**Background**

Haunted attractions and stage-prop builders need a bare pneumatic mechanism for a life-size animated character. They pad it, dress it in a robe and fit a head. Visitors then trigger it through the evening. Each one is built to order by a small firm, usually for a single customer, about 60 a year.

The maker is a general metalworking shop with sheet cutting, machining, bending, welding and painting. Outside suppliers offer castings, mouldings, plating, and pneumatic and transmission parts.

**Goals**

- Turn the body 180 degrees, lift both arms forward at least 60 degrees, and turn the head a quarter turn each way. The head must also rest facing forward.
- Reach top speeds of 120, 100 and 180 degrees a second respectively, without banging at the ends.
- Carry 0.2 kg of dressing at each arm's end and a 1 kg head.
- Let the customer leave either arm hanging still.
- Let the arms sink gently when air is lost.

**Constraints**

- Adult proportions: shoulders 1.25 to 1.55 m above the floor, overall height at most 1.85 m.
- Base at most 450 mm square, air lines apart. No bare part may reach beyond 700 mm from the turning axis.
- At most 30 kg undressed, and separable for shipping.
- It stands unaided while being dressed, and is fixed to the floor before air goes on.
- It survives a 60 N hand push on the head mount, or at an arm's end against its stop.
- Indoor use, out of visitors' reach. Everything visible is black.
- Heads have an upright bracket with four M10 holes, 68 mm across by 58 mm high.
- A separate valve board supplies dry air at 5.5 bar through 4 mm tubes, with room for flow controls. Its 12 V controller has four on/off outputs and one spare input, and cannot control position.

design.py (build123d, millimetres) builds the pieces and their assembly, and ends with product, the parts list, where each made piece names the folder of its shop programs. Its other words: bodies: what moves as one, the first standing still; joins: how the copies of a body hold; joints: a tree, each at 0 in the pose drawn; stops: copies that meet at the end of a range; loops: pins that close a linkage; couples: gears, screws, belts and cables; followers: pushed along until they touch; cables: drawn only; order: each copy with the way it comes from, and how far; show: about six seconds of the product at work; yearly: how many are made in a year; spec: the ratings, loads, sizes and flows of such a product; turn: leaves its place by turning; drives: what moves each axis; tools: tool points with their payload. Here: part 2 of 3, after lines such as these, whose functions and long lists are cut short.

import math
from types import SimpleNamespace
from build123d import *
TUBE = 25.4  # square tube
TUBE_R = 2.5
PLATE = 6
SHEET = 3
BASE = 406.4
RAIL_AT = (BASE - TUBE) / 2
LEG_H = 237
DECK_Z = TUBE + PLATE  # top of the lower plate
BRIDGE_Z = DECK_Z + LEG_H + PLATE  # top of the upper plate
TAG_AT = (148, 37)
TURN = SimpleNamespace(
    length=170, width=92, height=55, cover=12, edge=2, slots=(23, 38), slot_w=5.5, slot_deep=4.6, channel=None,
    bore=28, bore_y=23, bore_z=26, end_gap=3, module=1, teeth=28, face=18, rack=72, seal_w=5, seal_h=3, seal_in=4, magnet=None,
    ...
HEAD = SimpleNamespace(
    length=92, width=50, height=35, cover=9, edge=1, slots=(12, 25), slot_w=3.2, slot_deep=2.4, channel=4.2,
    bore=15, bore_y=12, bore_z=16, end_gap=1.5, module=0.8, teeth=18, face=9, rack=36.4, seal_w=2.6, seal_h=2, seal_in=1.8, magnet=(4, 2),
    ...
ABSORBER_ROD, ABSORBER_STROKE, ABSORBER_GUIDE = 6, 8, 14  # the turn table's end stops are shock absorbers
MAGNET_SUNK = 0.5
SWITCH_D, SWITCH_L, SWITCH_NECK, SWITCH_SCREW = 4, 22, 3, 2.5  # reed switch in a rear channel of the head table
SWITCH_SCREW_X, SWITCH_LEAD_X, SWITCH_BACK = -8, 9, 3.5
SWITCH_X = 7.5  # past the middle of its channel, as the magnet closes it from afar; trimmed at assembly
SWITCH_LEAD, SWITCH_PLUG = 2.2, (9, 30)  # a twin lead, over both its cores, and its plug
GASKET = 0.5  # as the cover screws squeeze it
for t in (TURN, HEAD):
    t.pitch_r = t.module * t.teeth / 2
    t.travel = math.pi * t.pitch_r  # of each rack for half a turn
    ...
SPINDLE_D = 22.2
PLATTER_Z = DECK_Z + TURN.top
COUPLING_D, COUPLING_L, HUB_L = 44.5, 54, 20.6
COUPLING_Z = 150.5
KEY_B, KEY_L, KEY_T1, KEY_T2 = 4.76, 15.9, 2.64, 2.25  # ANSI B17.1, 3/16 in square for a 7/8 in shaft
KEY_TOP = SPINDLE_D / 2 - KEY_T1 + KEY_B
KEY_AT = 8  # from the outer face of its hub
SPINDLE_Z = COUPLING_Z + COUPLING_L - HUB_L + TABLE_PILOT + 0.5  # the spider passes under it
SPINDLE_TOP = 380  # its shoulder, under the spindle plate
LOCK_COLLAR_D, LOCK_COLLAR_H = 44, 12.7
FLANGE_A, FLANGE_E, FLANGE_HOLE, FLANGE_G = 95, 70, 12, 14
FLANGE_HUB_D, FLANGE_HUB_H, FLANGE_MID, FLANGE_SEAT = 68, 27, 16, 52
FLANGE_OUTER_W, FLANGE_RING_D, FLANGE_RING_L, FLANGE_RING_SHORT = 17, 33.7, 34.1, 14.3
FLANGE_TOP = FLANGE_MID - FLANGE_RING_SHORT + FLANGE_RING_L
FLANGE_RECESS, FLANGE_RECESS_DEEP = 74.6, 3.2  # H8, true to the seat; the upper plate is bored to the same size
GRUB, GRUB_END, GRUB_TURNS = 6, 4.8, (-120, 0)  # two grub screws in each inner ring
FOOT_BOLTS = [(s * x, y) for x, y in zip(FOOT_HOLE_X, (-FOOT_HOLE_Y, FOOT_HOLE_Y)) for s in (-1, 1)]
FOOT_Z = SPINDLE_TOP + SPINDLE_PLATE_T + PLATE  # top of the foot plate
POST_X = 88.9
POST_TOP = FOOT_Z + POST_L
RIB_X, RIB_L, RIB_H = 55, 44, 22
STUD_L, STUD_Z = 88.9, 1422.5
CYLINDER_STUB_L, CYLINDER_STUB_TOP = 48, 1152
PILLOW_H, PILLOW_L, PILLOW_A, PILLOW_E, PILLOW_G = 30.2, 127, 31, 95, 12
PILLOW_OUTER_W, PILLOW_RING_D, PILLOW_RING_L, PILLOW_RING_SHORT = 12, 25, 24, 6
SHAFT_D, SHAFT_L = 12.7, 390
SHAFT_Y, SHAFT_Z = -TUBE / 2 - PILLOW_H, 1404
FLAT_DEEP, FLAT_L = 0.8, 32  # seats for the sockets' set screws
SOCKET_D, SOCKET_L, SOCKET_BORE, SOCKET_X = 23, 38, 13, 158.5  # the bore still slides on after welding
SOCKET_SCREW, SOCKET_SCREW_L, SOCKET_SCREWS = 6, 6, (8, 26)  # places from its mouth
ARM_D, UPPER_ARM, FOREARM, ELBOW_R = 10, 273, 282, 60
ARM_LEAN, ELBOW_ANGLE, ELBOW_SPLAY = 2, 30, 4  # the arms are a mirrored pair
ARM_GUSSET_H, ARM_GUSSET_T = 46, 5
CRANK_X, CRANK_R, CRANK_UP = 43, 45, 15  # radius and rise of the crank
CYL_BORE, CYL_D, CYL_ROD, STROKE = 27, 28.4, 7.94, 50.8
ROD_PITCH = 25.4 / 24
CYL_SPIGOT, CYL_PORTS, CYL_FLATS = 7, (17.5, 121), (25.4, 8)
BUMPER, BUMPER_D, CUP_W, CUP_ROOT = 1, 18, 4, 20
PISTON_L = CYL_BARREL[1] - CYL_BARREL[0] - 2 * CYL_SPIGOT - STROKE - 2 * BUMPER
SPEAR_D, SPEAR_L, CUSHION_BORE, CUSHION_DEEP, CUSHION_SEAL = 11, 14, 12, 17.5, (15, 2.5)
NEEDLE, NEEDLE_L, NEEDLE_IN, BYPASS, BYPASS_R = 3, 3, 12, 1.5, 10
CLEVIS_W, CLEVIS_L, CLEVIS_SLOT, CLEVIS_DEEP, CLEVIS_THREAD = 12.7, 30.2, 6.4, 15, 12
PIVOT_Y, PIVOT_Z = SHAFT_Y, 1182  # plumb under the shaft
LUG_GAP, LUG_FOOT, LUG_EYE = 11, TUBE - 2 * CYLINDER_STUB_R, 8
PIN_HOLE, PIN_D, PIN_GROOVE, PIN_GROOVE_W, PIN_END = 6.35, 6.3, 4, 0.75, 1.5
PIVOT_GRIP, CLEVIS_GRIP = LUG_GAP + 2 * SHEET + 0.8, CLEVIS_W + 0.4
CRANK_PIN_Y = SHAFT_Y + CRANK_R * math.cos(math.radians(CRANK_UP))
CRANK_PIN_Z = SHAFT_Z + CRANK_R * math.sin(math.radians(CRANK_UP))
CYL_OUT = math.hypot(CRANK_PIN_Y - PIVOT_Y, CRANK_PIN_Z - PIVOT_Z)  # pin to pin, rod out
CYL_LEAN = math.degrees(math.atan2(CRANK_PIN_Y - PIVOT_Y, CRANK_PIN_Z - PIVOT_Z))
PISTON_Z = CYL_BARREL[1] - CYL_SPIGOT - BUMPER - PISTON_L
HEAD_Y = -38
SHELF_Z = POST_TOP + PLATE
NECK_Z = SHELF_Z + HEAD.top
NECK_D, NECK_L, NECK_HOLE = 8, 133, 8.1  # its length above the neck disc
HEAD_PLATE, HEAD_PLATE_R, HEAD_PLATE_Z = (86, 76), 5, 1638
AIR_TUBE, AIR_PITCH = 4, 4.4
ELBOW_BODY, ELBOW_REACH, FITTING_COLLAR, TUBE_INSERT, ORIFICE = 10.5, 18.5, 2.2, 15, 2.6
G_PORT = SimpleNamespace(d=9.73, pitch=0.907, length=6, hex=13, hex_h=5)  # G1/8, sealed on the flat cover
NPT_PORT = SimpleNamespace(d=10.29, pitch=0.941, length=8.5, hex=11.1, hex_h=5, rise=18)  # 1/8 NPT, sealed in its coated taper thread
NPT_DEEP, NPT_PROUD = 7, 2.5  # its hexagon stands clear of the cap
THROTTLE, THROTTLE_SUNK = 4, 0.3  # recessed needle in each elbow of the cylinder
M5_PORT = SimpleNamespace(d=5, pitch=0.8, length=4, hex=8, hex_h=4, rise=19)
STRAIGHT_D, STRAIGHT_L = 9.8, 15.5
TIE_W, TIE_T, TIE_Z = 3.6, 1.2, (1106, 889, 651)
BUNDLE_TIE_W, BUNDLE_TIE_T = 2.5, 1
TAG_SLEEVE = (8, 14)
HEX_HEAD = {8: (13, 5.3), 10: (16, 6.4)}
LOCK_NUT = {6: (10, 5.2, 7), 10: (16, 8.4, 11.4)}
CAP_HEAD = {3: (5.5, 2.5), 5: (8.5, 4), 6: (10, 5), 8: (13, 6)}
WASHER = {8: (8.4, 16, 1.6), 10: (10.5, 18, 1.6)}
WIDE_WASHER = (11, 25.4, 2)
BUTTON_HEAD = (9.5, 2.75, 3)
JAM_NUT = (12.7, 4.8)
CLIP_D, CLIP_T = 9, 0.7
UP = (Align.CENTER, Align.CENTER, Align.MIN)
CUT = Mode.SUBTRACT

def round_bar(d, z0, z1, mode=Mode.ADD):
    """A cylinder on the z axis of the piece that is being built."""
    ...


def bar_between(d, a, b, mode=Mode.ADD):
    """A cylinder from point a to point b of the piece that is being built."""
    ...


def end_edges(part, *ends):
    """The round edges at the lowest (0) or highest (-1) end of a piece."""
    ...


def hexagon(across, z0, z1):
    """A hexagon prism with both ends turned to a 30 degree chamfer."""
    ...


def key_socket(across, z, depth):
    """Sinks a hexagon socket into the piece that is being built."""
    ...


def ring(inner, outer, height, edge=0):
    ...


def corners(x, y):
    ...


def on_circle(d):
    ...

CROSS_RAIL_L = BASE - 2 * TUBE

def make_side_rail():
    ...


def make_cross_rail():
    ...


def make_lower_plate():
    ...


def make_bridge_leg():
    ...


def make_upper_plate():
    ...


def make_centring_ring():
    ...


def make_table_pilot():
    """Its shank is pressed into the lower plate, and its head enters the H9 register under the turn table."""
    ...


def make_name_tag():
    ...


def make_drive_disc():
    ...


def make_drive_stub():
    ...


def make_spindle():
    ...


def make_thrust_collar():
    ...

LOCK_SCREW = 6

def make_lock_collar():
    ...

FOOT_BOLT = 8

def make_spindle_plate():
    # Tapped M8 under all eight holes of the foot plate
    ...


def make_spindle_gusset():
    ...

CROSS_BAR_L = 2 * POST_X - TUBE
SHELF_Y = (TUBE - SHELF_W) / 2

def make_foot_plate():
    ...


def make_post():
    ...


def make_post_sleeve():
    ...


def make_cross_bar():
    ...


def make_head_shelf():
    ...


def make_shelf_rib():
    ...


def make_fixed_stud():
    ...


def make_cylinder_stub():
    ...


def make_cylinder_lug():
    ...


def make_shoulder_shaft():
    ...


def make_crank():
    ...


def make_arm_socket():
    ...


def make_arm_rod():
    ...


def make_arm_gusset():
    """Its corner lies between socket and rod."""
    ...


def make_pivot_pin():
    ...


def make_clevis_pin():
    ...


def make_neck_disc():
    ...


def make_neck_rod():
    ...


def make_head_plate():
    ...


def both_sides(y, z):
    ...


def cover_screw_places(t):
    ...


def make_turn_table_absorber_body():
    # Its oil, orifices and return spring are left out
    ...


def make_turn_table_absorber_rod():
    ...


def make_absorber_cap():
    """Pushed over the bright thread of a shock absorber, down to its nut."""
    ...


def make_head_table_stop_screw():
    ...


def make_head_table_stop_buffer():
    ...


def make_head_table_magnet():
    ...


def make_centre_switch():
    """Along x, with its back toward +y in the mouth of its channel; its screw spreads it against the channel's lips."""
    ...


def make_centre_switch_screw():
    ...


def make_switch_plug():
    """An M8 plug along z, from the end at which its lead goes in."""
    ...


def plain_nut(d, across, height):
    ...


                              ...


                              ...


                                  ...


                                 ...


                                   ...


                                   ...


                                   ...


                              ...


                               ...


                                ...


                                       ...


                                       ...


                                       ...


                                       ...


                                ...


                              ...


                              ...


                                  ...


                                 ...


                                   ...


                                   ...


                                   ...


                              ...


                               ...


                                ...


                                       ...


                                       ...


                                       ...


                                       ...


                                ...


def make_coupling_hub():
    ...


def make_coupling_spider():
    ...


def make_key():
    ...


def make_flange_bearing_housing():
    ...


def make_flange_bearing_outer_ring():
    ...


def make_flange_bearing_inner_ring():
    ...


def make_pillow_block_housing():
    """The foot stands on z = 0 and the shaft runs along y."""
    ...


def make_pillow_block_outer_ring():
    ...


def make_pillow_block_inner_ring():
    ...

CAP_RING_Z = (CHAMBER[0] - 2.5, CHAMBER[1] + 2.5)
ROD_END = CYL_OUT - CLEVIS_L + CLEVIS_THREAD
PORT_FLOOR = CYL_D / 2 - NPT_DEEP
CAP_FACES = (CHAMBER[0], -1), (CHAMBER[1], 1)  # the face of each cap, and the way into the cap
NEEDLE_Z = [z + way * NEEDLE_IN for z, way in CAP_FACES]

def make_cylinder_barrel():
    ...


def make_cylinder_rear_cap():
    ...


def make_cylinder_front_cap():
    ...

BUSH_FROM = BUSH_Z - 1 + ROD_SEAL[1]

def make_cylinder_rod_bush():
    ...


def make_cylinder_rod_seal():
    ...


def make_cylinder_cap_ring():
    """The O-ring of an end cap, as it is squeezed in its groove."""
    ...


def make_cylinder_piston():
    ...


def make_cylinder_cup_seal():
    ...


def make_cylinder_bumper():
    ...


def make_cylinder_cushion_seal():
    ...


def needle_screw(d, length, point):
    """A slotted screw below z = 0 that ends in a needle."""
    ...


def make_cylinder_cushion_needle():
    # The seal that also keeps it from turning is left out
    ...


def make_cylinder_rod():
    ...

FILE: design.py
def make_rod_clevis():
    """Along z, with its pin's axis on x through the origin."""
    with BuildPart() as clevis:
        with BuildSketch(Plane.XY.offset(-CLEVIS_L)):
            RectangleRounded(CLEVIS_W, CLEVIS_W, 1)
        extrude(amount=CLEVIS_L)
        bar_between(CLEVIS_W, (-CLEVIS_W / 2, 0, 0), (CLEVIS_W / 2, 0, 0))
        Box(CLEVIS_SLOT, 2 * CLEVIS_W, 2 * CLEVIS_DEEP, mode=CUT)
        bar_between(PIN_HOLE, (-CLEVIS_W, 0, 0), (CLEVIS_W, 0, 0), CUT)
        round_bar(CYL_ROD, -CLEVIS_L, -CLEVIS_DEEP, CUT)
    return clevis.part


# ---------------------------------------------------------------- bought: air fittings, ties and tags

def threaded_stud(port, top, d):
    """A fitting's hexagon on z = 0, with its thread below and a stem of d above."""
    with BuildPart() as stud:
        round_bar(port.d, -port.length, 0)
        chamfer(end_edges(stud, 0), 0.5)
        add(hexagon(port.hex, 0, port.hex_h))
        round_bar(d, port.hex_h, top)
        round_bar(ORIFICE, -port.length, top, CUT)
    return stud.part


def elbow_body(port):
    """Swivels on its stud; the tube goes in from +x."""
    mouth = ELBOW_REACH - FITTING_COLLAR
    with BuildPart() as body:
        round_bar(ELBOW_BODY - 1.5, port.hex_h, port.rise)
        bar_between(ELBOW_BODY, (-ELBOW_BODY / 2, 0, port.rise), (mouth, 0, port.rise))
        fillet(body.faces().sort_by(Axis.X)[0].edges(), 0.7)
        round_bar(ORIFICE + 2, port.hex_h, port.hex_h + 4, CUT)
        round_bar(ORIFICE, port.hex_h, port.rise, CUT)
        for d, start in ((ORIFICE + 0.2, -ORIFICE), (AIR_TUBE + 0.2, ELBOW_REACH - TUBE_INSERT), (AIR_TUBE + 2, mouth - 4.5)):
            bar_between(d, (start, 0, port.rise), (mouth, 0, port.rise), CUT)
    return body.part


def release_collar():
    """Along z, with the mouth of its fitting at z = 0."""
    with BuildPart() as collar:
        round_bar(AIR_TUBE + 2, -4.5, FITTING_COLLAR)
        round_bar(AIR_TUBE + 4.5, 1, FITTING_COLLAR)
        round_bar(AIR_TUBE + 0.2, -4.5, FITTING_COLLAR, CUT)
    return collar.part


ELBOW_TOP = NPT_PORT.rise + ELBOW_BODY / 2


def make_cylinder_elbow_body():
    # Air goes in freely past a check lip, which is left out, and leaves past the needle
    with BuildPart() as body:
        add(elbow_body(NPT_PORT))
        round_bar(THROTTLE + 3, NPT_PORT.rise + ELBOW_BODY / 4, ELBOW_TOP)
        round_bar(THROTTLE, NPT_PORT.rise, ELBOW_TOP, CUT)
    return body.part


def make_cylinder_elbow_needle(): return needle_screw(THROTTLE, NEEDLE_L, THROTTLE)
def make_cylinder_elbow_stud(): return threaded_stud(NPT_PORT, NPT_PORT.hex_h + 4, ORIFICE + 2)
def make_cylinder_elbow_collar(): return release_collar()
def make_head_elbow_stud(): return threaded_stud(M5_PORT, M5_PORT.hex_h + 4, ORIFICE + 2)
def make_head_elbow_body(): return elbow_body(M5_PORT)
def make_head_elbow_collar(): return release_collar()
def make_straight_fitting_collar(): return release_collar()


def make_straight_fitting_body():
    with BuildPart() as body:
        add(threaded_stud(G_PORT, STRAIGHT_L, STRAIGHT_D))
        round_bar(AIR_TUBE + 0.2, STRAIGHT_L + FITTING_COLLAR - TUBE_INSERT, STRAIGHT_L, CUT)
        round_bar(AIR_TUBE + 2, STRAIGHT_L - 4.5, STRAIGHT_L, CUT)
    return body.part


BUNDLE_OFF = TUBE / 2 + AIR_PITCH + 0.1  # from the middle of the post to the middle of the four tubes


def make_cable_tie():
    """Drawn round the post and the four tubes on its +y side."""
    reach = BUNDLE_OFF + AIR_PITCH + 0.1
    with BuildPart() as tie:
        with BuildSketch():
            with BuildSketch(mode=Mode.PRIVATE) as inside:
                Polygon((-TUBE / 2, -TUBE / 2), (TUBE / 2, -TUBE / 2), (TUBE / 2, TUBE / 2), (AIR_PITCH + 0.5, reach), (-AIR_PITCH - 0.5, reach), (-TUBE / 2, TUBE / 2), align=None)
                fillet(inside.vertices(), TUBE_R)
            offset(inside.sketch, TIE_T)
            add(inside.sketch, mode=CUT)
        extrude(amount=TIE_W / 2, both=True)
        corner, crest = Vector(-TUBE / 2, TUBE / 2), Vector(-AIR_PITCH - 0.5, reach)
        with Locations(facing((corner + crest) / 2, Z, crest - corner) * Pos(0, 2.4, 0)):
            Box(6.4, 4.6, 6.2)  # the ratchet head lies on the slant behind the post
    return tie.part


def bundle_tie(rows):
    """Drawn round two tubes along x by so many along y."""
    inside = AIR_PITCH + AIR_TUBE + 0.2, (rows - 1) * AIR_PITCH + AIR_TUBE + 0.2
    with BuildPart() as tie:
        with BuildSketch():
            RectangleRounded(*[size + 2 * BUNDLE_TIE_T for size in inside], AIR_TUBE / 2 + BUNDLE_TIE_T)
            RectangleRounded(*inside, AIR_TUBE / 2, mode=CUT)
        extrude(amount=BUNDLE_TIE_W / 2, both=True)
        with Locations((inside[0] / 2, 0, 0)):
            Box(3.6, 4.6, 4.6, align=(Align.MIN, Align.CENTER, Align.CENTER))  # the ratchet head
    return tie.part


def make_bundle_tie(): return bundle_tie(2)
def make_wide_bundle_tie(): return bundle_tie(3)
def make_arm_tag(): return ring(AIR_TUBE + 0.1, *TAG_SLEEVE, 0.5)  # its raised letter is left out
def make_turn_tag(): return make_arm_tag()
def make_head_tag(): return make_arm_tag()


# ---------------------------------------------------------------- bought: standard fasteners

def hex_bolt(d, length):
    across, height = HEX_HEAD[d]
    with BuildPart() as bolt:
        round_bar(d, -length, 0)
        chamfer(end_edges(bolt, 0), 0.6)
        add(hexagon(across, 0, height))
    return bolt.part


def cap_screw(d, length):
    head, key = CAP_HEAD[d]
    with BuildPart() as screw:
        round_bar(d, -length, 0)
        round_bar(head, 0, d)
        chamfer(end_edges(screw, 0, -1), min(d / 10, 0.6))
        key_socket(key, d, 0.55 * d)
    return screw.part


def button_screw(d, length):
    head, height, key = BUTTON_HEAD
    with BuildPart() as screw:
        with BuildSketch(Plane.XZ):
            with BuildLine():
                rim = Polyline((0.2 * head, height), (0, height), (0, -length), (d / 2 - 0.6, -length), (d / 2, 0.6 - length), (d / 2, 0), (head / 2, 0), (head / 2, 0.4))
                RadiusArc(rim @ 0, rim @ 1, 0.6 * head)
            make_face()
        revolve(axis=Axis.Z)
        key_socket(key, height, 0.6 * height)
    return screw.part


def set_screw(d, length):
    with BuildPart() as screw:
        round_bar(d, -length, 0)
        chamfer(end_edges(screw, 0), 0.6)
        key_socket(d / 2, 0, 0.39 * d)
    return screw.part


def lock_nut(d):
    across, height, whole = LOCK_NUT[d]
    with BuildPart() as nut:
        add(hexagon(across, 0, height))
        with Locations((0, 0, height)):
            Cone(0.47 * across, 0.4 * across, whole - height, align=UP)
        round_bar(d, 0, whole, CUT)
    return nut.part


def make_table_bolt(): return hex_bolt(10, 80)
def make_flange_bolt(): return hex_bolt(10, 50)
def make_pillow_bolt(): return hex_bolt(10, 55)
def make_foot_bolt(): return hex_bolt(FOOT_BOLT, 16)
def make_drive_screw(): return cap_screw(TURN.screw, 16)
def make_neck_screw(): return button_screw(HEAD.screw, 12)
def make_head_table_screw(): return cap_screw(6, 45)
def make_grub_screw(): return set_screw(GRUB, GRUB)
def make_socket_screw(): return set_screw(SOCKET_SCREW, SOCKET_SCREW_L)
def make_hub_screw(): return set_screw(GRUB, 8)
def make_collar_screw(): return set_screw(LOCK_SCREW, 10)
def make_lock_nut_m10(): return lock_nut(10)
def make_lock_nut_m6(): return lock_nut(6)
def make_jam_nut(): return plain_nut(CYL_ROD, *JAM_NUT)
def make_washer_m10(): return ring(*WASHER[10])
def make_washer_m8(): return ring(*WASHER[8])
def make_wide_washer(): return ring(*WIDE_WASHER)


def make_e_clip():
    with BuildPart() as clip:
        with BuildSketch():
            Circle(CLIP_D / 2)
            Circle(PIN_GROOVE / 2, mode=CUT)
            Polygon((0, 0), (1.1, -1.7), (CLIP_D, -3), (CLIP_D, 3), (1.1, 1.7), align=None, mode=CUT)
        extrude(amount=CLIP_T)
    return clip.part


# ---------------------------------------------------------------- places

def facing(origin, z_dir, x_dir=None):
    """The place of a piece whose z axis points along z_dir."""
    return Plane(origin=origin, z_dir=z_dir, x_dir=x_dir).location


def spot(place, x=0, y=0, z=0):
    """Where a point of a placed piece lies."""
    return (place * Pos(x, y, z)).position


X, Y, Z = Vector(1, 0, 0), Vector(0, 1, 0), Vector(0, 0, 1)
SIDES = (-1, 1)
FLIP = Rot(180, 0, 0)

TURN.place, TURN.rack_shift = Pos(0, 0, DECK_Z), -TURN.travel / 2  # against a stop
HEAD.place, HEAD.rack_shift = Pos(0, HEAD_Y, SHELF_Z) * Rot(0, 0, 180), 0  # in mid stroke
for t in (TURN, HEAD):
    t.racks = [t.place * Rot(0, 0, turn) * Pos(t.rack_shift, -t.bore_y, t.bore_z) for turn in (0, 180)]
    t.seals = [rack * facing((s * (t.seal_x - t.seal_w / 2), 0, 0), s * X) for rack in t.racks for s in SIDES]
    t.gaskets = [t.place * Pos(s * (t.half + GASKET / 2), 0, 0) for s in SIDES]
    t.screws = [t.place * facing((s * (t.length / 2 - t.cover_screw), y, z), s * X) for s in SIDES for y, z in cover_screw_places(t)]
    t.stops = [t.place * facing((t.end_gap - t.half, s * t.bore_y, t.bore_z), -X, Y) for s in SIDES]
    t.nuts = [stop * Pos(0, 0, t.end_gap + t.cover) for stop in t.stops]
    t.ports = [t.place * facing((-t.length / 2, s * t.port_at[0], t.port_at[1]), -X, -Z) for s in SIDES]

ABSORBER_RODS = [stop * Pos(0, 0, -out) for stop, out in zip(TURN.stops, (0, ABSORBER_STROKE))]  # a piston holds the first one in
MAGNETS = [rack * facing((0, MAGNET_SUNK - HEAD.bore / 2, 0), Y) for rack in HEAD.racks]
SWITCH = Pos(SWITCH_X, HEAD_Y + HEAD.width / 2 - HEAD.slot_deep, SHELF_Z + HEAD.slots[0])  # the rear piston's magnet comes to it from -x
FLANGES = [Pos(0, 0, BRIDGE_Z), Pos(0, 0, BRIDGE_Z - PLATE) * FLIP]
FLANGE_INSERTS = [flange * Pos(0, 0, FLANGE_MID) * Rot(0, 0, turn) for flange, turn in zip(FLANGES, (150, -30))]
HUBS = [Pos(0, 0, COUPLING_Z), Pos(0, 0, COUPLING_Z + COUPLING_L) * FLIP]
LOCK_COLLAR = Pos(0, 0, BRIDGE_Z - PLATE - FLANGE_TOP - LOCK_COLLAR_H) * Rot(0, 0, 90)
PILLOWS = [facing((s * POST_X, -TUBE / 2, SHAFT_Z), -Y, -s * Z) for s in SIDES]
PILLOW_INSERTS = [facing((s * POST_X, SHAFT_Y, SHAFT_Z), -s * X, Vector(0, -1, 0).rotate(Axis((0, 0, 0), -s * X), 60)) for s in SIDES]
PILLOW_BOLTS = [(s * POST_X, SHAFT_Z + k * PILLOW_E / 2) for s in SIDES for k in SIDES]
SOCKETS = [facing((s * SOCKET_X, SHAFT_Y, SHAFT_Z), s * X, -s * Z) for s in SIDES]
ARM_X = SOCKET_X + SOCKET_L + ARM_D / 2
ARMS = [Pos(s * ARM_X, SHAFT_Y, SHAFT_Z + SOCKET_D / 2) * Rot(0, -s * ARM_LEAN, 0) * Rot(0, 0, s * ELBOW_SPLAY) for s in SIDES]
ARM_GUSSET_X = SOCKET_X + SOCKET_L + SOCKET_D * math.tan(math.radians(ARM_LEAN))
CYLINDER = Pos(CRANK_X, PIVOT_Y, PIVOT_Z) * Rot(-CYL_LEAN, 0, 0)
PINS = [facing((CRANK_X, PIVOT_Y, PIVOT_Z), X, Y), facing((CRANK_X, CRANK_PIN_Y, CRANK_PIN_Z), X, Y)]
CYLINDER_PORTS = [CYLINDER * facing((-CYL_D / 2 - NPT_PROUD, 0, z), -X, -Z) for z in CYL_PORTS]
CYLINDER_ELBOWS = [port * Rot(0, 0, -swivel) for port, swivel in zip(CYLINDER_PORTS, (85, 30))]
HEAD_ELBOWS = [port * Rot(0, 0, swivel) for port, swivel in zip(HEAD.ports, (65, 20))]


def mouth(elbow, port):
    """The place of the release collar in an elbow."""
    return elbow * facing((ELBOW_REACH - FITTING_COLLAR, 0, port.rise), X)


CYLINDER_MOUTHS = [mouth(elbow, NPT_PORT) for elbow in CYLINDER_ELBOWS]
HEAD_MOUTHS = [mouth(elbow, M5_PORT) for elbow in HEAD_ELBOWS]
TURN_MOUTHS = [port * Pos(0, 0, STRAIGHT_L) for port in TURN.ports]


def grub_places(insert, bore, length, short):
    """The two grub screws of a bearing insert, run down on its shaft."""
    return [insert * Rot(0, 0, turn) * facing((bore / 2 + GRUB, 0, length - short - GRUB_END), X) for turn in GRUB_TURNS]


# ---------------------------------------------------------------- air tubes

def bundle_frames(way):
    """A frame at each of a bundle's points, with z along it, that follows it without twist."""
    points, side, frames = [Vector(p) for p in way], X, []
    for k, point in enumerate(points):
        behind, ahead = point - points[max(k - 1, 0)], points[min(k + 1, len(points) - 1)] - point
        along = sum((step.normalized() for step in (behind, ahead) if step.length), Vector()).normalized()
        side = (side - along * side.dot(along)).normalized()
        frames.append(facing(point, along, side))
    return frames


def strand(way, across, up):
    """One tube of a bundle: the bundle's points, moved by so many tube pitches."""
    return [spot(frame, across * AIR_PITCH, -up * AIR_PITCH) for frame in bundle_frames(way)]


def tube_run(fitting, *stretches, seat=FITTING_COLLAR - TUBE_INSERT + 1):
    """A tube from its seat in a fitting through stretches of (body, points); it runs straight through the ties."""
    first = stretches[0][0]
    stations = [(first, spot(fitting, z=seat)), (first, spot(fitting, z=FITTING_COLLAR + AIR_TUBE))]
    stations += [(body, Vector(p)) for body, points in stretches for p in points]
    steps = [(b - a).normalized() for (_, a), (_, b) in zip(stations, stations[1:])]
    ways = [steps[0], steps[0], *[(a + b).normalized() for a, b in zip(steps[1:], steps[2:])], steps[-1]]
    ways = [-Z if min(abs(p.Z - z) for z in TIE_Z) < AIR_PITCH else way for (_, p), way in zip(stations, ways)]
    for k in range(len(stations) - 1):
        if (stations[k][0], stations[k + 1][0]) == ("body", "base"):
            ways[k:k + 2] = [Vector(way).normalized() for way in SLACK_ENDS]
    return [[body, [round(v, 2) for v in p], [round(v, 3) for v in way]] for (body, p), way in zip(stations, ways)]


# Four tubes run down the right post and hang free from its last tie to behind the bridge, outside the circle of the foot plate.
# This bight takes up the half turn
SLACK_ENDS = (0.2, 0.2, -1), (0.15, -0.35, -1)  # the way the bight leaves the post and enters the base
DOWN_THE_POST = [(POST_X, BUNDLE_OFF, TIE_Z[0]), (102, 20, 1065), (109, 9, 1020), (POST_X + BUNDLE_OFF, 0, TIE_Z[1]), (POST_X + BUNDLE_OFF, 0, TIE_Z[2]),
                 (109, -2, 612)]
COIL = [(-40, 141, 272), (-41, 106, 175), (-42, 80, 105), (-15, 72, 64), (42, 85, 72), (79, 115, 86), (107, 150, 104), (99, 185, 121), (38, 215, 136),
        (-25, 222, 141), (-93, 210, 137), (-142, 180, 119), (-153, 150, 105), (-130, 120, 81), (-86, 100, 62), (-37, 92, 46), (35, 84, 42), (89, 68, 48), (140, 34, 52)]


TAIL = [(171, -7, 55), (183, -50, 51), (184, -90, 43), (168, -117, 33), (144, -139, 21)]
BUNDLE = DOWN_THE_POST + COIL + TAIL
BUNDLE_FRAMES = bundle_frames(BUNDLE)
BUNDLE_TIES = [BUNDLE_FRAMES[len(DOWN_THE_POST) + 13], BUNDLE_FRAMES[-1] * Pos(0, AIR_PITCH, 0)]
WIDE_BUNDLE_TIE = BUNDLE_FRAMES[-len(TAIL) - 1] * Pos(0, AIR_PITCH / 2, 0)


def bundled(across, up):
    """The stretches of one of the four tubes on the body and in the coil."""
    points = strand(BUNDLE, across, up)
    return ("body", points[:len(DOWN_THE_POST)]), ("base", points[len(DOWN_THE_POST):-len(TAIL)])


def in_the_tail(*slots):
    """A tube's points in the tail, where the others close up once the arms' tubes have left; it stays in the last of its slots."""
    return [strand(BUNDLE, *slots[min(k, len(slots) - 1)])[k - len(TAIL)] for k in range(len(TAIL))]


def beside_the_coil(across):
    """A tube of the turn table, where it runs along with the others."""
    return strand(BUNDLE, across, -1.5)[-len(TAIL) - 5:]


TUBES = {
    "arm rear": tube_run(CYLINDER_MOUTHS[0], ("cylinder", [(14, 2, 1190)]), ("body", [(32, 24, 1172), (58, 29, 1152), (80, 23, 1130)]), *bundled(-0.5, 0.5),
                         ("base", [(150, 28, 51), (164, 10, 44), (172, -14, 38)])),
    "arm front": tube_run(CYLINDER_MOUTHS[1], ("cylinder", [(16, 3, 1252)]), ("body", [(30, 13, 1220), (54, 18, 1180), (78, 17, 1142)]), *bundled(-0.5, -0.5),
                          ("base", [(148, 26, 48), (158, 8, 40), (162, -24, 37)])),
    "head rear": tube_run(HEAD_MOUTHS[0], ("body", [(67, 16, 1478), (70, 20, 1440), (74, 20, 1385), (84, 21, 1290), (91, 20, 1180)]), *bundled(0.5, 0.5),
                          ("base", [*in_the_tail((0.5, 0.5), (0.4, 0.6), (-0.5, 0.4), (-0.5, -0.5)), (124, -152, 8), (100, -159, 5)])),
    "head front": tube_run(HEAD_MOUTHS[1], ("body", [(62, -27, 1440), (59, -12, 1385), (64, 7, 1295), (72, 15, 1242), (84, 16, 1185)]), *bundled(0.5, -0.5),
                           ("base", [*in_the_tail((0.5, -0.5)), (124, -156, 13), (102, -169, 7)])),
    "turn front": tube_run(TURN_MOUTHS[0], ("base", [(-135, -24, 82), (-151, 18, 88), (-142, 62, 82), (-118, 86, 72), (-80, 88, 54), *beside_the_coil(-0.5)[1:], (114, -146, 9), (80, -153, 6)])),
    "turn back": tube_run(TURN_MOUTHS[1], ("base", [(-142, 39, 76), (-174, 52, 82), (-190, 76, 95), (-180, 102, 99), (-150, 112, 84), *beside_the_coil(0.5),
                                                    (114, -152, 17), (96, -159, 13), (76, -164, 7)])),
}

# The centre switch's lead runs behind the cross bar and the rear head tube, then between the four tubes, to a plug behind the front rail
PLUG = facing((60, -173, SWITCH_PLUG[0] / 2), -X)
SWITCH_CABLE = tube_run(SWITCH * facing((SWITCH_LEAD_X, 0, 0), Y),
                        ("body", [(SWITCH_X + 11, 8, 1483), (SWITCH_X + 22, 20, 1468), (50, 23, 1456), (68, 24, 1440), (75, 24, 1385), (85, 25, 1290), (86, 22, 1180)]), *bundled(0, 0),
                        ("base", [*in_the_tail((-0.4, -0.5), (0, -1)), (118, -153, 12), (98, -164, 12), *[spot(PLUG, z=z) for z in (-14, 0, SWITCH_PLUG[1] / 2)]]), seat=1)


def switch_core(side):
    """One core of the twin lead."""
    frames = bundle_frames([point for _, point, _ in SWITCH_CABLE])
    return [[body, [round(v, 2) for v in spot(frame, side * SWITCH_LEAD / 4)], way] for (body, _, way), frame in zip(SWITCH_CABLE, frames)]


def tag_places(*tubes):
    """A lettered tag sits on the free end of each tube."""
    return [facing(TUBES[name][-1][1], -Vector(TUBES[name][-1][2])) * Pos(0, 0, -TAG_SLEEVE[1] / 2) for name in tubes]


# ---------------------------------------------------------------- what the drives give at 5.5 bar

PRESSURE = 0.55  # N/mm2
HAND = 60  # N
ARMS_UP = 3750  # N mm that both dressed arms ask at the top
CYLINDER_EFFICIENCY = 0.85
CENTRES = math.hypot(PIVOT_Y - SHAFT_Y, PIVOT_Z - SHAFT_Z)


def from_dead_centre(length):
    """The crank's angle from dead centre, for a length of the cylinder from pin to pin."""
    return math.acos((CENTRES ** 2 + CRANK_R ** 2 - length ** 2) / (2 * CENTRES * CRANK_R))


def table_torque(t):
    """Air has no overload: this is both rated and peak torque."""
    return round(t.efficiency * 2 * PRESSURE * math.pi * t.bore ** 2 / 4 * t.pitch_r / 1000, 1)


LIFT = math.floor(math.degrees(from_dead_centre(CYL_OUT) - from_dead_centre(CYL_OUT - STROKE)))
PULL = CYLINDER_EFFICIENCY * PRESSURE * math.pi * (CYL_BORE ** 2 - CYL_ROD ** 2) / 4
LEAST_LEVER = CENTRES * CRANK_R * math.sin(from_dead_centre(CYL_OUT - STROKE)) / (CYL_OUT - STROKE)

# End of stroke, with the rated payloads and at the drives' top speeds:
# Turn: 0.33 kg m2 with the arms up brings 0.73 J, and the table with its shock absorbers takes 1.1 J. They brake over the last
# 33 degrees, at about 1.3 N m; the spider's greatest load is the table's own 9.5 N m, which it bears 2.7 times.
# Head: 0.0054 kg m2 brings 0.027 J. A buffer of 290 N/mm stops that with 125 N, less than the 139 N that the air puts on it anyway.
# Lift: each arm brings 0.13 J, which the air cushions take over the last 16 to 19 degrees, at 0.5 N m; with its weight, the rod
# sees 25 MPa at the gusset. The arms ask half of the cylinder's pull at the top, with the crank 35 degrees from dead centre.


if __name__ == "__main__":
    side_rail, cross_rail, bridge_leg, spindle_gusset = make_side_rail(), make_cross_rail(), make_bridge_leg(), make_spindle_gusset()
    post, shelf_rib, fixed_stud, cylinder_lug = make_post(), make_shelf_rib(), make_fixed_stud(), make_cylinder_lug()
    arm_socket, arm_rod, arm_gusset = make_arm_socket(), make_arm_rod(), make_arm_gusset()
    grub, nut, wide_washer, clip = make_grub_screw(), make_lock_nut_m10(), make_wide_washer(), make_e_clip()

    def copies(piece, places):
        return [place * piece for place in places]

    assembly = Compound(children=[
        *copies(side_rail, [facing((s * RAIL_AT, -BASE / 2, TUBE / 2), Y, X) for s in SIDES]),  # Side rail
        *copies(cross_rail, [facing((-CROSS_RAIL_L / 2, s * RAIL_AT, TUBE / 2), X, Y) for s in SIDES]),  # Cross rail
        Pos(0, 0, TUBE) * make_lower_plate(),  # Lower plate-1
        *copies(bridge_leg, [facing((s * BASE / 2, 0, DECK_Z + LEG_H / 2), -s * X, Y) for s in SIDES]),  # Bridge leg
        Pos(0, 0, BRIDGE_Z - PLATE) * make_upper_plate(),  # Upper plate-1
        Pos(*TAG_AT, BRIDGE_Z) * make_name_tag(),  # Name tag-1
        Pos(0, 0, DECK_Z) * make_table_pilot(),  # Table pilot-1

        TURN.place * make_turn_table_barrel(),  # Turn table barrel-1
        *copies(make_turn_table_gasket(), TURN.gaskets),  # Turn table gasket
        TURN.place * make_turn_table_port_cover(),  # Turn table port cover-1
        TURN.place * make_turn_table_end_cover(),  # Turn table end cover-1
        *copies(make_turn_table_cover_screw(), TURN.screws),  # Turn table cover screw
        *copies(make_turn_table_rack_piston(), TURN.racks),  # Turn table rack piston
        *copies(make_turn_table_piston_seal(), TURN.seals),  # Turn table piston seal
        TURN.place * make_turn_table_pinion(),  # Turn table pinion-1
        TURN.place * make_turn_table_platter(),  # Turn table platter-1
        TURN.place * make_turn_table_retainer(),  # Turn table retainer-1
        TURN.place * Pos(0, 0, TURN.main_z) * make_turn_table_main_outer_ring(),  # Turn table main outer ring-1
        TURN.place * Pos(0, 0, TURN.main_z) * make_turn_table_main_inner_ring(),  # Turn table main inner ring-1
        TURN.place * Pos(0, 0, TURN.foot_z) * make_turn_table_foot_outer_ring(),  # Turn table foot outer ring-1
        TURN.place * Pos(0, 0, TURN.foot_z) * make_turn_table_foot_inner_ring(),  # Turn table foot inner ring-1
        *copies(make_turn_table_absorber_body(), TURN.stops),  # Turn table absorber body
        *copies(make_turn_table_absorber_rod(), ABSORBER_RODS),  # Turn table absorber rod
        *copies(make_turn_table_stop_nut(), TURN.nuts),  # Turn table stop nut
        *copies(make_absorber_cap(), [place * Pos(0, 0, TURN.nut_h) for place in TURN.nuts]),  # Absorber cap
        *copies(make_straight_fitting_body(), TURN.ports),  # Straight fitting body
        *copies(make_straight_fitting_collar(), TURN_MOUTHS),  # Straight fitting collar
        *copies(make_washer_m10(), [TURN.place * Pos(s * TURN.mount / 2, 0, TURN.height) for s in SIDES]),  # Washer M10
        *copies(make_table_bolt(), [TURN.place * Pos(s * TURN.mount / 2, 0, TURN.height + WASHER[10][2]) for s in SIDES]),  # Table bolt
        *copies(nut, [Pos(s * TURN.mount / 2, 0, TUBE) * FLIP for s in SIDES]),  # Lock nut M10

        Pos(0, 0, PLATTER_Z) * make_drive_disc(),  # Drive disc-1
        Pos(0, 0, PLATTER_Z + PLATE) * make_drive_stub(),  # Drive stub-1
        *copies(make_drive_screw(), [Pos(x, y, PLATTER_Z + PLATE) for x, y in on_circle(TURN.circle)]),  # Drive screw
        *copies(make_coupling_hub(), HUBS),  # Coupling hub
        Pos(0, 0, COUPLING_Z + HUB_L) * make_coupling_spider(),  # Coupling spider-1
        *copies(make_key(), [hub * facing((KEY_TOP - KEY_B, 0, KEY_AT), X, Z) for hub in HUBS]),  # Key
        *copies(make_hub_screw(), [hub * facing((KEY_TOP + 8, 0, HUB_L / 2), X) for hub in HUBS]),  # Hub screw

        Pos(0, 0, BRIDGE_Z - PLATE - FLANGE_RECESS_DEEP) * make_centring_ring(),  # Centring ring-1
        *copies(make_flange_bearing_housing(), FLANGES),  # Flange bearing housing
        *copies(make_flange_bearing_outer_ring(), FLANGE_INSERTS),  # Flange bearing outer ring
        *copies(make_flange_bearing_inner_ring(), FLANGE_INSERTS),  # Flange bearing inner ring
        *copies(grub, [p for insert in FLANGE_INSERTS for p in grub_places(insert, SPINDLE_D, FLANGE_RING_L, FLANGE_RING_SHORT)]),  # Grub screw
        *copies(make_flange_bolt(), [Pos(x, y, BRIDGE_Z + FLANGE_G) for x, y in corners(FLANGE_E, FLANGE_E)]),  # Flange bolt
        *copies(nut, [Pos(x, y, BRIDGE_Z - PLATE - FLANGE_G) * FLIP for x, y in corners(FLANGE_E, FLANGE_E)]),  # Lock nut M10
        LOCK_COLLAR * make_lock_collar(),  # Lock collar-1
        LOCK_COLLAR * facing((SPINDLE_D / 2 + 10, 0, LOCK_COLLAR_H / 2), X) * make_collar_screw(),  # Collar screw-1
        Pos(0, 0, SPINDLE_Z) * make_spindle(),  # Spindle-1
        Pos(0, 0, BRIDGE_Z + FLANGE_TOP) * make_thrust_collar(),  # Thrust collar-1
        Pos(0, 0, SPINDLE_TOP) * make_spindle_plate(),  # Spindle plate-1
        *copies(spindle_gusset, [facing((s * SPINDLE_D / 2, -s * SHEET / 2, SPINDLE_TOP), s * Y, s * X) for s in SIDES]),  # Spindle gusset

        Pos(0, 0, FOOT_Z - PLATE) * make_foot_plate(),  # Foot plate-1
        *copies(make_washer_m8(), [Pos(x, y, FOOT_Z) for x, y in FOOT_BOLTS]),  # Washer M8
        *copies(make_foot_bolt(), [Pos(x, y, FOOT_Z + WASHER[8][2]) for x, y in FOOT_BOLTS]),  # Foot bolt
        *copies(post, [Pos(s * POST_X, 0, FOOT_Z) for s in SIDES]),  # Post
        *copies(make_post_sleeve(), [facing((x, -TUBE / 2, z), Y) for x, z in PILLOW_BOLTS]),  # Post sleeve
        facing((-CROSS_BAR_L / 2, 0, POST_TOP - TUBE / 2), X, Y) * make_cross_bar(),  # Cross bar-1
        Pos(0, SHELF_Y, POST_TOP) * make_head_shelf(),  # Head shelf-1
        *copies(shelf_rib, [facing((s * RIB_X - SHEET / 2, -TUBE / 2, POST_TOP), X, -Y) for s in SIDES]),  # Shelf rib

        *copies(fixed_stud, [facing((s * (POST_X + TUBE / 2), 0, STUD_Z), s * X) for s in SIDES]),  # Fixed stud
        facing((POST_X - TUBE / 2, 0, CYLINDER_STUB_TOP - TUBE / 2), -X, Y) * make_cylinder_stub(),  # Cylinder stub-1
        *copies(cylinder_lug, [facing((CRANK_X + x, 0, CYLINDER_STUB_TOP), X, Y) for x in (-LUG_GAP / 2 - SHEET, LUG_GAP / 2)]),  # Cylinder lug

        *copies(make_pillow_block_housing(), PILLOWS),  # Pillow block housing
        *copies(make_pillow_block_outer_ring(), PILLOW_INSERTS),  # Pillow block outer ring
        *copies(make_pillow_block_inner_ring(), PILLOW_INSERTS),  # Pillow block inner ring
        *copies(grub, [p for insert in PILLOW_INSERTS for p in grub_places(insert, SHAFT_D, PILLOW_RING_L, PILLOW_RING_SHORT)]),  # Grub screw
        *copies(wide_washer, [facing((x, -TUBE / 2 - PILLOW_G, z), -Y) for x, z in PILLOW_BOLTS]),  # Wide washer
        *copies(make_pillow_bolt(), [facing((x, -TUBE / 2 - PILLOW_G - WIDE_WASHER[2], z), -Y) for x, z in PILLOW_BOLTS]),  # Pillow bolt
        *copies(wide_washer, [facing((x, TUBE / 2, z), Y) for x, z in PILLOW_BOLTS]),  # Wide washer
        *copies(nut, [facing((x, TUBE / 2 + WIDE_WASHER[2], z), Y) for x, z in PILLOW_BOLTS]),  # Lock nut M10
        facing((0, SHAFT_Y, SHAFT_Z), X, -Z) * make_shoulder_shaft(),  # Shoulder shaft-1
        facing((CRANK_X - PLATE / 2, SHAFT_Y, SHAFT_Z), X, Y) * Rot(0, 0, CRANK_UP) * make_crank(),  # Crank-1
        *copies(arm_socket, SOCKETS),  # Arm socket
        *copies(arm_rod, ARMS),  # Arm rod
        *copies(arm_gusset, [facing((s * ARM_GUSSET_X, SHAFT_Y + s * ARM_GUSSET_T / 2, SHAFT_Z - SOCKET_D / 2), -s * Y, -s * X) for s in SIDES]),  # Arm gusset
        *copies(make_socket_screw(), [socket * facing((0, FLAT_DEEP - SHAFT_D / 2 - SOCKET_SCREW_L, z), -Y) for socket in SOCKETS for z in SOCKET_SCREWS]),  # Socket screw

        CYLINDER * make_cylinder_barrel(),  # Cylinder barrel-1
        CYLINDER * make_cylinder_rear_cap(),  # Cylinder rear cap-1
        CYLINDER * make_cylinder_front_cap(),  # Cylinder front cap-1
        *copies(make_cylinder_cap_ring(), [CYLINDER * Pos(0, 0, z) for z in CAP_RING_Z]),  # Cylinder cap ring
        *copies(make_cylinder_cushion_seal(), [CYLINDER * facing((0, 0, z + way * (1 + CUSHION_SEAL[1])), -way * Z) for z, way in CAP_FACES]),  # Cylinder cushion seal
        *copies(make_cylinder_cushion_needle(), [CYLINDER * facing((0, CYL_D / 2, z), Y) for z in NEEDLE_Z]),  # Cylinder cushion needle
        CYLINDER * Pos(0, 0, BUSH_FROM) * FLIP * make_cylinder_rod_seal(),  # Cylinder rod seal-1
        CYLINDER * Pos(0, 0, BUSH_FROM) * make_cylinder_rod_bush(),  # Cylinder rod bush-1
        CYLINDER * make_cylinder_rod(),  # Cylinder rod-1
        CYLINDER * Pos(0, 0, PISTON_Z) * make_cylinder_piston(),  # Cylinder piston-1
        *copies(make_cylinder_cup_seal(), [CYLINDER * facing((0, 0, PISTON_Z + PISTON_L / 2 + s * (PISTON_L / 2 - 2 - CUP_W)), s * Z) for s in SIDES]),  # Cylinder cup seal
        *copies(make_cylinder_bumper(), [CYLINDER * Pos(0, 0, PISTON_Z + z) for z in (-BUMPER, PISTON_L)]),  # Cylinder bumper
        CYLINDER * Pos(0, 0, CYL_OUT - CLEVIS_L - JAM_NUT[1]) * Rot(0, 0, 30) * make_jam_nut(),  # Jam nut-1
        CYLINDER * Pos(0, 0, CYL_OUT) * make_rod_clevis(),  # Rod clevis-1
        PINS[0] * make_pivot_pin(),  # Pivot pin-1
        PINS[1] * make_clevis_pin(),  # Clevis pin-1
        *copies(clip, [pin * facing((0, 0, s * grip / 2), s * Z, -X) for pin, grip in zip(PINS, (PIVOT_GRIP, CLEVIS_GRIP)) for s in SIDES]),  # E-clip
        *copies(make_cylinder_elbow_stud(), CYLINDER_PORTS),  # Cylinder elbow stud
        *copies(make_cylinder_elbow_body(), CYLINDER_ELBOWS),  # Cylinder elbow body
        *copies(make_cylinder_elbow_needle(), [elbow * Pos(0, 0, ELBOW_TOP - THROTTLE_SUNK) for elbow in CYLINDER_ELBOWS]),  # Cylinder elbow needle
        *copies(make_cylinder_elbow_collar(), CYLINDER_MOUTHS),  # Cylinder elbow collar

        HEAD.place * make_head_table_barrel(),  # Head table barrel-1
        *copies(make_head_table_gasket(), HEAD.gaskets),  # Head table gasket
        HEAD.place * make_head_table_port_cover(),  # Head table port cover-1
        HEAD.place * make_head_table_end_cover(),  # Head table end cover-1
        *copies(make_head_table_cover_screw(), HEAD.screws),  # Head table cover screw
        *copies(make_head_table_rack_piston(), HEAD.racks),  # Head table rack piston
        *copies(make_head_table_piston_seal(), HEAD.seals),  # Head table piston seal
        HEAD.place * make_head_table_pinion(),  # Head table pinion-1
        HEAD.place * make_head_table_platter(),  # Head table platter-1
        HEAD.place * make_head_table_retainer(),  # Head table retainer-1
        HEAD.place * Pos(0, 0, HEAD.main_z) * make_head_table_main_outer_ring(),  # Head table main outer ring-1
        HEAD.place * Pos(0, 0, HEAD.main_z) * make_head_table_main_inner_ring(),  # Head table main inner ring-1
        HEAD.place * Pos(0, 0, HEAD.foot_z) * make_head_table_foot_outer_ring(),  # Head table foot outer ring-1
        HEAD.place * Pos(0, 0, HEAD.foot_z) * make_head_table_foot_inner_ring(),  # Head table foot inner ring-1
        *copies(make_head_table_stop_screw(), HEAD.stops),  # Head table stop screw
        *copies(make_head_table_stop_buffer(), HEAD.stops),  # Head table stop buffer
        *copies(make_head_table_stop_nut(), HEAD.nuts),  # Head table stop nut
        *copies(make_head_table_magnet(), MAGNETS),  # Head table magnet
        SWITCH * make_centre_switch(),  # Centre switch-1
        SWITCH * facing((SWITCH_SCREW_X, SWITCH_BACK, 0), Y) * make_centre_switch_screw(),  # Centre switch screw-1
        *copies(make_head_elbow_stud(), HEAD.ports),  # Head elbow stud
        *copies(make_head_elbow_body(), HEAD_ELBOWS),  # Head elbow body
        *copies(make_head_elbow_collar(), HEAD_MOUTHS),  # Head elbow collar
        *copies(make_head_table_screw(), [HEAD.place * Pos(s * HEAD.mount / 2, 0, HEAD.height - HEAD.counterbore[1]) for s in SIDES]),  # Head table screw
        *copies(make_lock_nut_m6(), [HEAD.place * Pos(s * HEAD.mount / 2, 0, -PLATE) * FLIP for s in SIDES]),  # Lock nut M6
        Pos(0, HEAD_Y, NECK_Z) * make_neck_disc(),  # Neck disc-1
        Pos(0, HEAD_Y, NECK_Z + PLATE) * make_neck_rod(),  # Neck rod-1
        facing((0, HEAD_Y + NECK_D / 2, HEAD_PLATE_Z), Y, X) * make_head_plate(),  # Head plate-1
        *copies(make_neck_screw(), [Pos(x, HEAD_Y + y, NECK_Z + PLATE) for x, y in on_circle(HEAD.circle)]),  # Neck screw

        *copies(make_cable_tie(), [Pos(POST_X, 0, z) * Rot(0, 0, turn) for z, turn in zip(TIE_Z, (0, -90, -90))]),  # Cable tie
        *copies(make_bundle_tie(), BUNDLE_TIES),  # Bundle tie
        WIDE_BUNDLE_TIE * make_wide_bundle_tie(),  # Wide bundle tie-1
        PLUG * make_switch_plug(),  # Switch plug-1
        *copies(make_arm_tag(), tag_places("arm rear", "arm front")),  # Arm tag
        *copies(make_turn_tag(), tag_places("turn front", "turn back")),  # Turn tag
        *copies(make_head_tag(), tag_places("head rear", "head front")),  # Head tag
    ])


# ---------------------------------------------------------------- product

# It stands by itself at 10 degrees, dressed and with its arms up, and must be anchored through the four floor holes
# before air goes on; its dressing feet stay on until then. It has no guards, and must work out of the visitors' reach. The arms sink when the air is let out.
BLACK = "#303036 paint"
STEEL, ALUMINIUM, BEARING_STEEL, NITRILE = "mild steel S235", "aluminium 6061-T6", "bearing steel 100Cr6", "rubber NBR"
PIN_STEEL = "stainless steel 303"
BAR_STEEL = "structural steel S355"
TURN_TABLE = "pneumatic rotary actuator, twin-rack table, size 70, bore 28, 180 degrees, 7.5 N m at 5.5 bar, with M20 x 1.5 shock absorbers for 1.1 J"
HEAD_TABLE = "pneumatic rotary actuator, twin-rack table, size 10, bore 15, 180 degrees, 1.0 N m at 5.5 bar, magnetic pistons, polyurethane end buffers"
AIR_CYLINDER = "round air cylinder, inch series, 1-1/16 in bore, 2 in stroke, double acting, adjustable air cushions, rear pivot, 315 N at 5.5 bar"
CENTRE_SWITCH = "reed switch for a 4 mm round channel, two-wire, 12 V, 40 mA, with set screw and 3 m twin lead at right angles"
FLANGE_UNIT = "flanged bearing unit, UCF205-14 pattern with centring recess 74.6 H8, shaft 7/8 in, bolts 70 apart"
PILLOW_UNIT = "pillow block SBP201-8, shaft 1/2 in, 30.2 high, bolts 95 apart"
HUB = "jaw coupling hub L075, bore 7/8 in with 3/16 in keyway"
SPIDER = "jaw coupling spider L075, polyester elastomer (Hytrel) 55 Shore D, 25.6 N m"
BUNDLE_TIE = "cable tie 2.5 x 100, nylon, 80 N"
STRAIGHT_FITTING = "push-in pneumatic fitting G1/8, 4 mm tube, straight, long, black, 10 bar"
NPT_ELBOW = "push-in flow control elbow 1/8 NPT with thread sealant, 5/32 in (4 mm) tube, meter-out, recessed needle, swivelling, black, 10 bar"
M5_ELBOW = "push-in elbow M5, 4 mm tube, long, swivelling, 10 bar"
PITCH = {2.5: 0.45, 3: 0.5, 5: 0.8, 6: 1, 8: 1.25}


def made(name, material=STEEL, finish=BLACK, **more):
    return {name: {"folder": name.lower().replace(" ", "_"), "material": material, "finish": finish, **more}}


def bought(name, unit, material, finish, grams, **more):
    return {name: {"bought": unit, "material": material, "finish": finish, "grams": grams, **more}}


def standard(name, size, finish=BLACK):
    return {name: {"bought": size, "finish": finish}}


def thread(d, a, b, male=False, pitch=None):
    return {"male": male, "d": d, "pitch": pitch or PITCH[d], "from": list(a), "to": list(b)}


def stud_thread(port):
    return [thread(port.d, (0, 0, 0), (0, 0, -port.length), True, port.pitch)]


def grub_threads(bore, outside, length, short):
    z = length - short - GRUB_END
    return [thread(GRUB, *[Vector(d / 2, 0, z).rotate(Axis.Z, turn) for d in (outside, bore)]) for turn in GRUB_TURNS]


def cap_threads(end):
    port_z, needle_z = CYL_PORTS[end], NEEDLE_Z[end]
    return [thread(NPT_PORT.d, (-CYL_D / 2, 0, port_z), (-PORT_FLOOR, 0, port_z), pitch=NPT_PORT.pitch),
            thread(NEEDLE, (0, CYL_D / 2, needle_z), (0, BYPASS_R - BYPASS, needle_z))]


# The parts of a rotary table: copies, material, finish, grams in the turn table, grams in the head table (None if it has none)
TABLE_PARTS = {
    "barrel": (1, ALUMINIUM, BLACK, 1210, 200),
    "gasket": (2, NITRILE, "black rubber", 2, 0.6),
    "port cover": (1, ALUMINIUM, BLACK, 122, 32),
    "end cover": (1, ALUMINIUM, BLACK, 142, 34),
    "cover screw": (8, "steel", "blackened steel", 4, 1),
    "rack piston": (2, "stainless steel 420", "bright steel", 285, 52),
    "piston seal": (4, NITRILE, "black rubber", 1.2, 0.2),
    "pinion": (1, "alloy steel 42CrMo4", "bright steel", 125, 18),
    "platter": (1, ALUMINIUM, BLACK, 320, 45),
    "retainer": (1, ALUMINIUM, BLACK, 33, 7),
    "main outer ring": (1, BEARING_STEEL, "bright steel", 72, 15),
    "main inner ring": (1, BEARING_STEEL, "bright steel", 38, 7),
    "foot outer ring": (1, BEARING_STEEL, "bright steel", 11, 3),
    "foot inner ring": (1, BEARING_STEEL, "bright steel", 5, 1),
    "absorber body": (2, "steel", "nickel", 100, None),
    "absorber rod": (2, "steel", "chrome", 5, None),
    "stop screw": (2, "steel", BLACK, None, 5),
    "stop buffer": (2, "TPU", "black rubber", None, 0.2),
    "magnet": (2, "neodymium magnet", "nickel", None, 0.2),
    "stop nut": (2, "steel", BLACK, 17, 3),
}


def table_grams(name):
    """The parts that this table has, and what each weighs."""
    grams = {part: large if name == "Turn table" else small for part, (*_, large, small) in TABLE_PARTS.items()}
    return {part: weight for part, weight in grams.items() if weight}


def table_pieces(name, unit, t):
    stop = [thread(t.stop, (0, 0, t.buffer), (0, 0, t.stop_l), True, t.stop_pitch)]
    threads = {
        "barrel": [thread(t.cover_screw, (s * t.half, y, z), (s * (t.half - t.tapped), y, z)) for s in SIDES for y, z in cover_screw_places(t)]
        + [thread(t.retainer_thread, (0, 0, t.height), (0, 0, t.main_top), pitch=0.75)],
        "retainer": [thread(t.retainer_thread, (0, 0, t.height), (0, 0, t.main_top), True, 0.75)],
        "port cover": [thread(t.port, (-t.length / 2, y, z), (t.port_deep - t.length / 2, y, z), pitch=t.port_pitch) for y, z in both_sides(*t.port_at)]
        + [thread(t.stop, (-t.length / 2, y, z), (-t.cover_thread, y, z), pitch=t.stop_pitch) for y, z in both_sides(t.bore_y, t.bore_z)],
        "cover screw": [thread(t.cover_screw, (0, 0, 0), (0, 0, -t.cover_screw_l), True)],
        "absorber body": stop,
        "stop screw": stop,
        "stop nut": [thread(t.stop, (0, 0, 0), (0, 0, t.nut_h), pitch=t.stop_pitch)],
        "platter": [thread(t.screw, (x, y, t.top), (x, y, t.platter_z)) for x, y in on_circle(t.circle)]}
    masked = ("stop nut",) if t is TURN else ()  # with the absorbers; the rest of the outside is sprayed with the frame
    return {f"{name} {part}": {"bought": unit, "material": TABLE_PARTS[part][1], "finish": "blackened steel" if part in masked else TABLE_PARTS[part][2],
                               "grams": grams, **({"threads": threads[part]} if part in threads else {})}
            for part, grams in table_grams(name).items()}


def named(name, *numbers):
    """Copies of one piece: named("Post", 1, 2)."""
    return [f"{name}-{n}" for n in numbers or (1,)]


def each(name, count):
    return named(name, *range(1, count + 1))


def ones(*names):
    return [f"{name}-1" for name in names]


def table_copies(name, *parts):
    return [copy for part in parts or table_grams(name) for copy in each(f"{name} {part}", TABLE_PARTS[part][0])]


TABLE_OUTPUT = ("pinion", "platter", "main inner ring", "foot inner ring")
TABLE_CASE = [part for part in table_grams("Head table") if part not in (*TABLE_OUTPUT, "rack piston", "piston seal", "magnet")]
CYLINDER_CASE = ones("Cylinder barrel", "Cylinder rear cap", "Cylinder front cap", "Cylinder rod seal", "Cylinder rod bush")
CYLINDER_CASE += each("Cylinder cap ring", 2) + each("Cylinder cushion seal", 2) + each("Cylinder cushion needle", 2)
CYLINDER_MOVING = ones("Cylinder rod", "Cylinder piston") + each("Cylinder cup seal", 2) + each("Cylinder bumper", 2)


def unit(name, parts, *numbers):
    """The copies of bought units that come in several parts."""
    return [f"{name} {part}-{n}" for n in numbers for part in parts]


BEARING_PARTS, ELBOW_PARTS = ("housing", "outer ring", "inner ring"), ("stud", "body", "collar")
THROTTLE_PARTS = (*ELBOW_PARTS, "needle")


def rack_bodies(name, table, *more):
    return {f"{name} rack {n}": unit(table, ("rack piston", *more), n) + named(f"{table} piston seal", 2 * n - 1, 2 * n) for n in (1, 2)}


def rack_joints(name, on, t):
    stroke = [round(s * t.travel / 2 - t.rack_shift, 2) for s in SIDES]
    return [{"name": f"{name} rack {n}", "type": "slide", "on": on, "moves": f"{name} rack {n}", "at": list(spot(rack)), "axis": [round(v) for v in spot(rack, 1) - spot(rack)], "range": stroke}
            for n, rack in enumerate(t.racks, 1)]


def rack_couples(name, table, t):
    return [{"follows": f"{name} rack {n}", "drive": name, "ratio": t.travel / 180, "between": [f"{table} rack piston-{n}", f"{table} pinion-1"]} for n in (1, 2)]


def put(copies, way=None, travel=60, **more):
    copies = [copies] if isinstance(copies, str) else copies
    return {"put": copies, **({"from": [round(v, 4) for v in way], "travel": travel} if way is not None else {}), **more}


def group(name, *steps):
    return {"group": name, "steps": list(steps)}


def welds(*pairs):
    return [[a, b, "weld"] for first, second in pairs for a in first for b in second]


def outward(place):
    return spot(place, z=1) - spot(place)


def grub_steps(first, inserts, *sizes):
    places = [place for insert in inserts for place in grub_places(insert, *sizes)]
    return [put(f"Grub screw-{n}", outward(place), 12) for n, place in enumerate(places, first)]


def air_way(fitting, chamber):
    """The passage from a fitting to the chamber that it fills and vents."""
    return {"of": "air", "bar": 10 * PRESSURE, "in": list(spot(fitting, z=-TUBE_INSERT / 2)), "out": list(chamber)}


def table_air_ways(t, fittings):
    return [air_way(fitting, spot(t.place, t.half - t.end_gap / 2, -s * t.bore_y, t.bore_z)) for s, fitting in zip(SIDES, fittings)]


def arm_steps(n, s):
    return [group(f"arm {n}", put(f"Arm socket-{n}"), put(f"Arm rod-{n}", s * X, 30), put(f"Arm gusset-{n}", -Y, 30)),
            put(f"@arm {n}", s * X), put(named("Socket screw", 2 * n - 1, 2 * n), -Y, 15)]


product = {
    "name": "Pneumatic character mechanism, 180 degree turn, three movements",
    "yearly": 60,
    "pieces": {
        **made("Side rail"), **made("Cross rail"), **made("Lower plate"), **made("Bridge leg"), **made("Upper plate"), **made("Name tag"),
        **made("Table pilot", finish="blackened steel"), **made("Centring ring", finish="blackened steel"),
        **made("Drive disc"), **made("Drive stub"), **made("Spindle"), **made("Thrust collar"), **made("Lock collar"),
        **made("Spindle plate"), **made("Spindle gusset"),
        **made("Foot plate"), **made("Post"), **made("Post sleeve"), **made("Cross bar"), **made("Head shelf"), **made("Shelf rib"), **made("Fixed stud", BAR_STEEL),
        **made("Cylinder stub"), **made("Cylinder lug"),
        **made("Shoulder shaft", BAR_STEEL), **made("Crank"), **made("Arm socket"), **made("Arm rod", BAR_STEEL), **made("Arm gusset"),
        **made("Pivot pin", PIN_STEEL, "blackened steel"), **made("Clevis pin", PIN_STEEL, "blackened steel"),
        **made("Neck disc"), **made("Neck rod", BAR_STEEL), **made("Head plate"),

        **table_pieces("Turn table", TURN_TABLE, TURN),
        **bought("Absorber cap", "push-on cap for a 20 mm thread, 29 deep, soft PVC, black", "PVC", "black plastic", 4.6),
        **table_pieces("Head table", HEAD_TABLE, HEAD),
        **bought("Cylinder barrel", AIR_CYLINDER, "stainless steel 304", BLACK, 42),
        **bought("Cylinder rear cap", AIR_CYLINDER, ALUMINIUM, BLACK, 34, threads=cap_threads(0)),
        **bought("Cylinder front cap", AIR_CYLINDER, ALUMINIUM, BLACK, 30, threads=cap_threads(1)),
        **bought("Cylinder cap ring", AIR_CYLINDER, NITRILE, "black rubber", 0.2),
        **bought("Cylinder cushion seal", AIR_CYLINDER, NITRILE, "black rubber", 0.2),
        **bought("Cylinder cushion needle", AIR_CYLINDER, "stainless steel 303", BLACK, 0.2, threads=[thread(NEEDLE, (0, 0, 0), (0, 0, -NEEDLE_L), True)]),
        **bought("Cylinder rod seal", AIR_CYLINDER, NITRILE, "black rubber", 0.3),
        **bought("Cylinder rod bush", AIR_CYLINDER, "sintered bronze", "nickel", 8),
        **bought("Cylinder rod", AIR_CYLINDER, "stainless steel 303", "chrome", 58, threads=[thread(CYL_ROD, (0, 0, ROD_END - 20), (0, 0, ROD_END), True, ROD_PITCH)]),
        **bought("Cylinder piston", AIR_CYLINDER, ALUMINIUM, "aluminium", 25),
        **bought("Cylinder cup seal", AIR_CYLINDER, NITRILE, "black rubber", 0.9),
        **bought("Cylinder bumper", AIR_CYLINDER, "TPU", "black rubber", 0.3),
        **bought("Rod clevis", "rod clevis 5/16-24, 1/4 in slot, for a 1/4 in pin, black", "steel", "blackened steel", 24,
                 threads=[thread(CYL_ROD, (0, 0, -CLEVIS_L), (0, 0, -CLEVIS_DEEP), pitch=ROD_PITCH)]),
        **bought("Jam nut", "hexagon jam nut 5/16-24, ASME B18.2.2", "steel", "blackened steel", 3.3, threads=[thread(CYL_ROD, (0, 0, 0), (0, 0, JAM_NUT[1]), pitch=ROD_PITCH)]),
        **bought("Centre switch", CENTRE_SWITCH, "pbt", "black plastic", 1,
                 threads=[thread(SWITCH_SCREW, (SWITCH_SCREW_X, SWITCH_BACK, 0), (SWITCH_SCREW_X, -SWITCH_D / 2, 0))]),
        **bought("Centre switch screw", CENTRE_SWITCH, "steel", "blackened steel", 0.2, threads=[thread(SWITCH_SCREW, (0, 0, 0), (0, 0, -SWITCH_BACK - HEAD.channel / 2), True)]),
        **bought("Switch plug", "circular plug M8, 3 pins, keyed, moulded on its lead", "TPU", "black plastic", 5),
        **bought("Coupling hub", HUB, "sintered steel", BLACK, 205, threads=[thread(GRUB, (COUPLING_D / 2, 0, HUB_L / 2), (SPINDLE_D / 2 + KEY_T2, 0, HUB_L / 2))]),
        **bought("Coupling spider", SPIDER, "TPE", "#4a4a55 plastic", 12),
        **bought("Key", "parallel key 3/16 x 3/16 x 5/8 in, round ends, ANSI B17.1", "steel C45", "bright steel", 2.6),
        **bought("Flange bearing housing", FLANGE_UNIT, "cast iron", BLACK, 600),
        **bought("Flange bearing outer ring", FLANGE_UNIT, BEARING_STEEL, BLACK, 105),
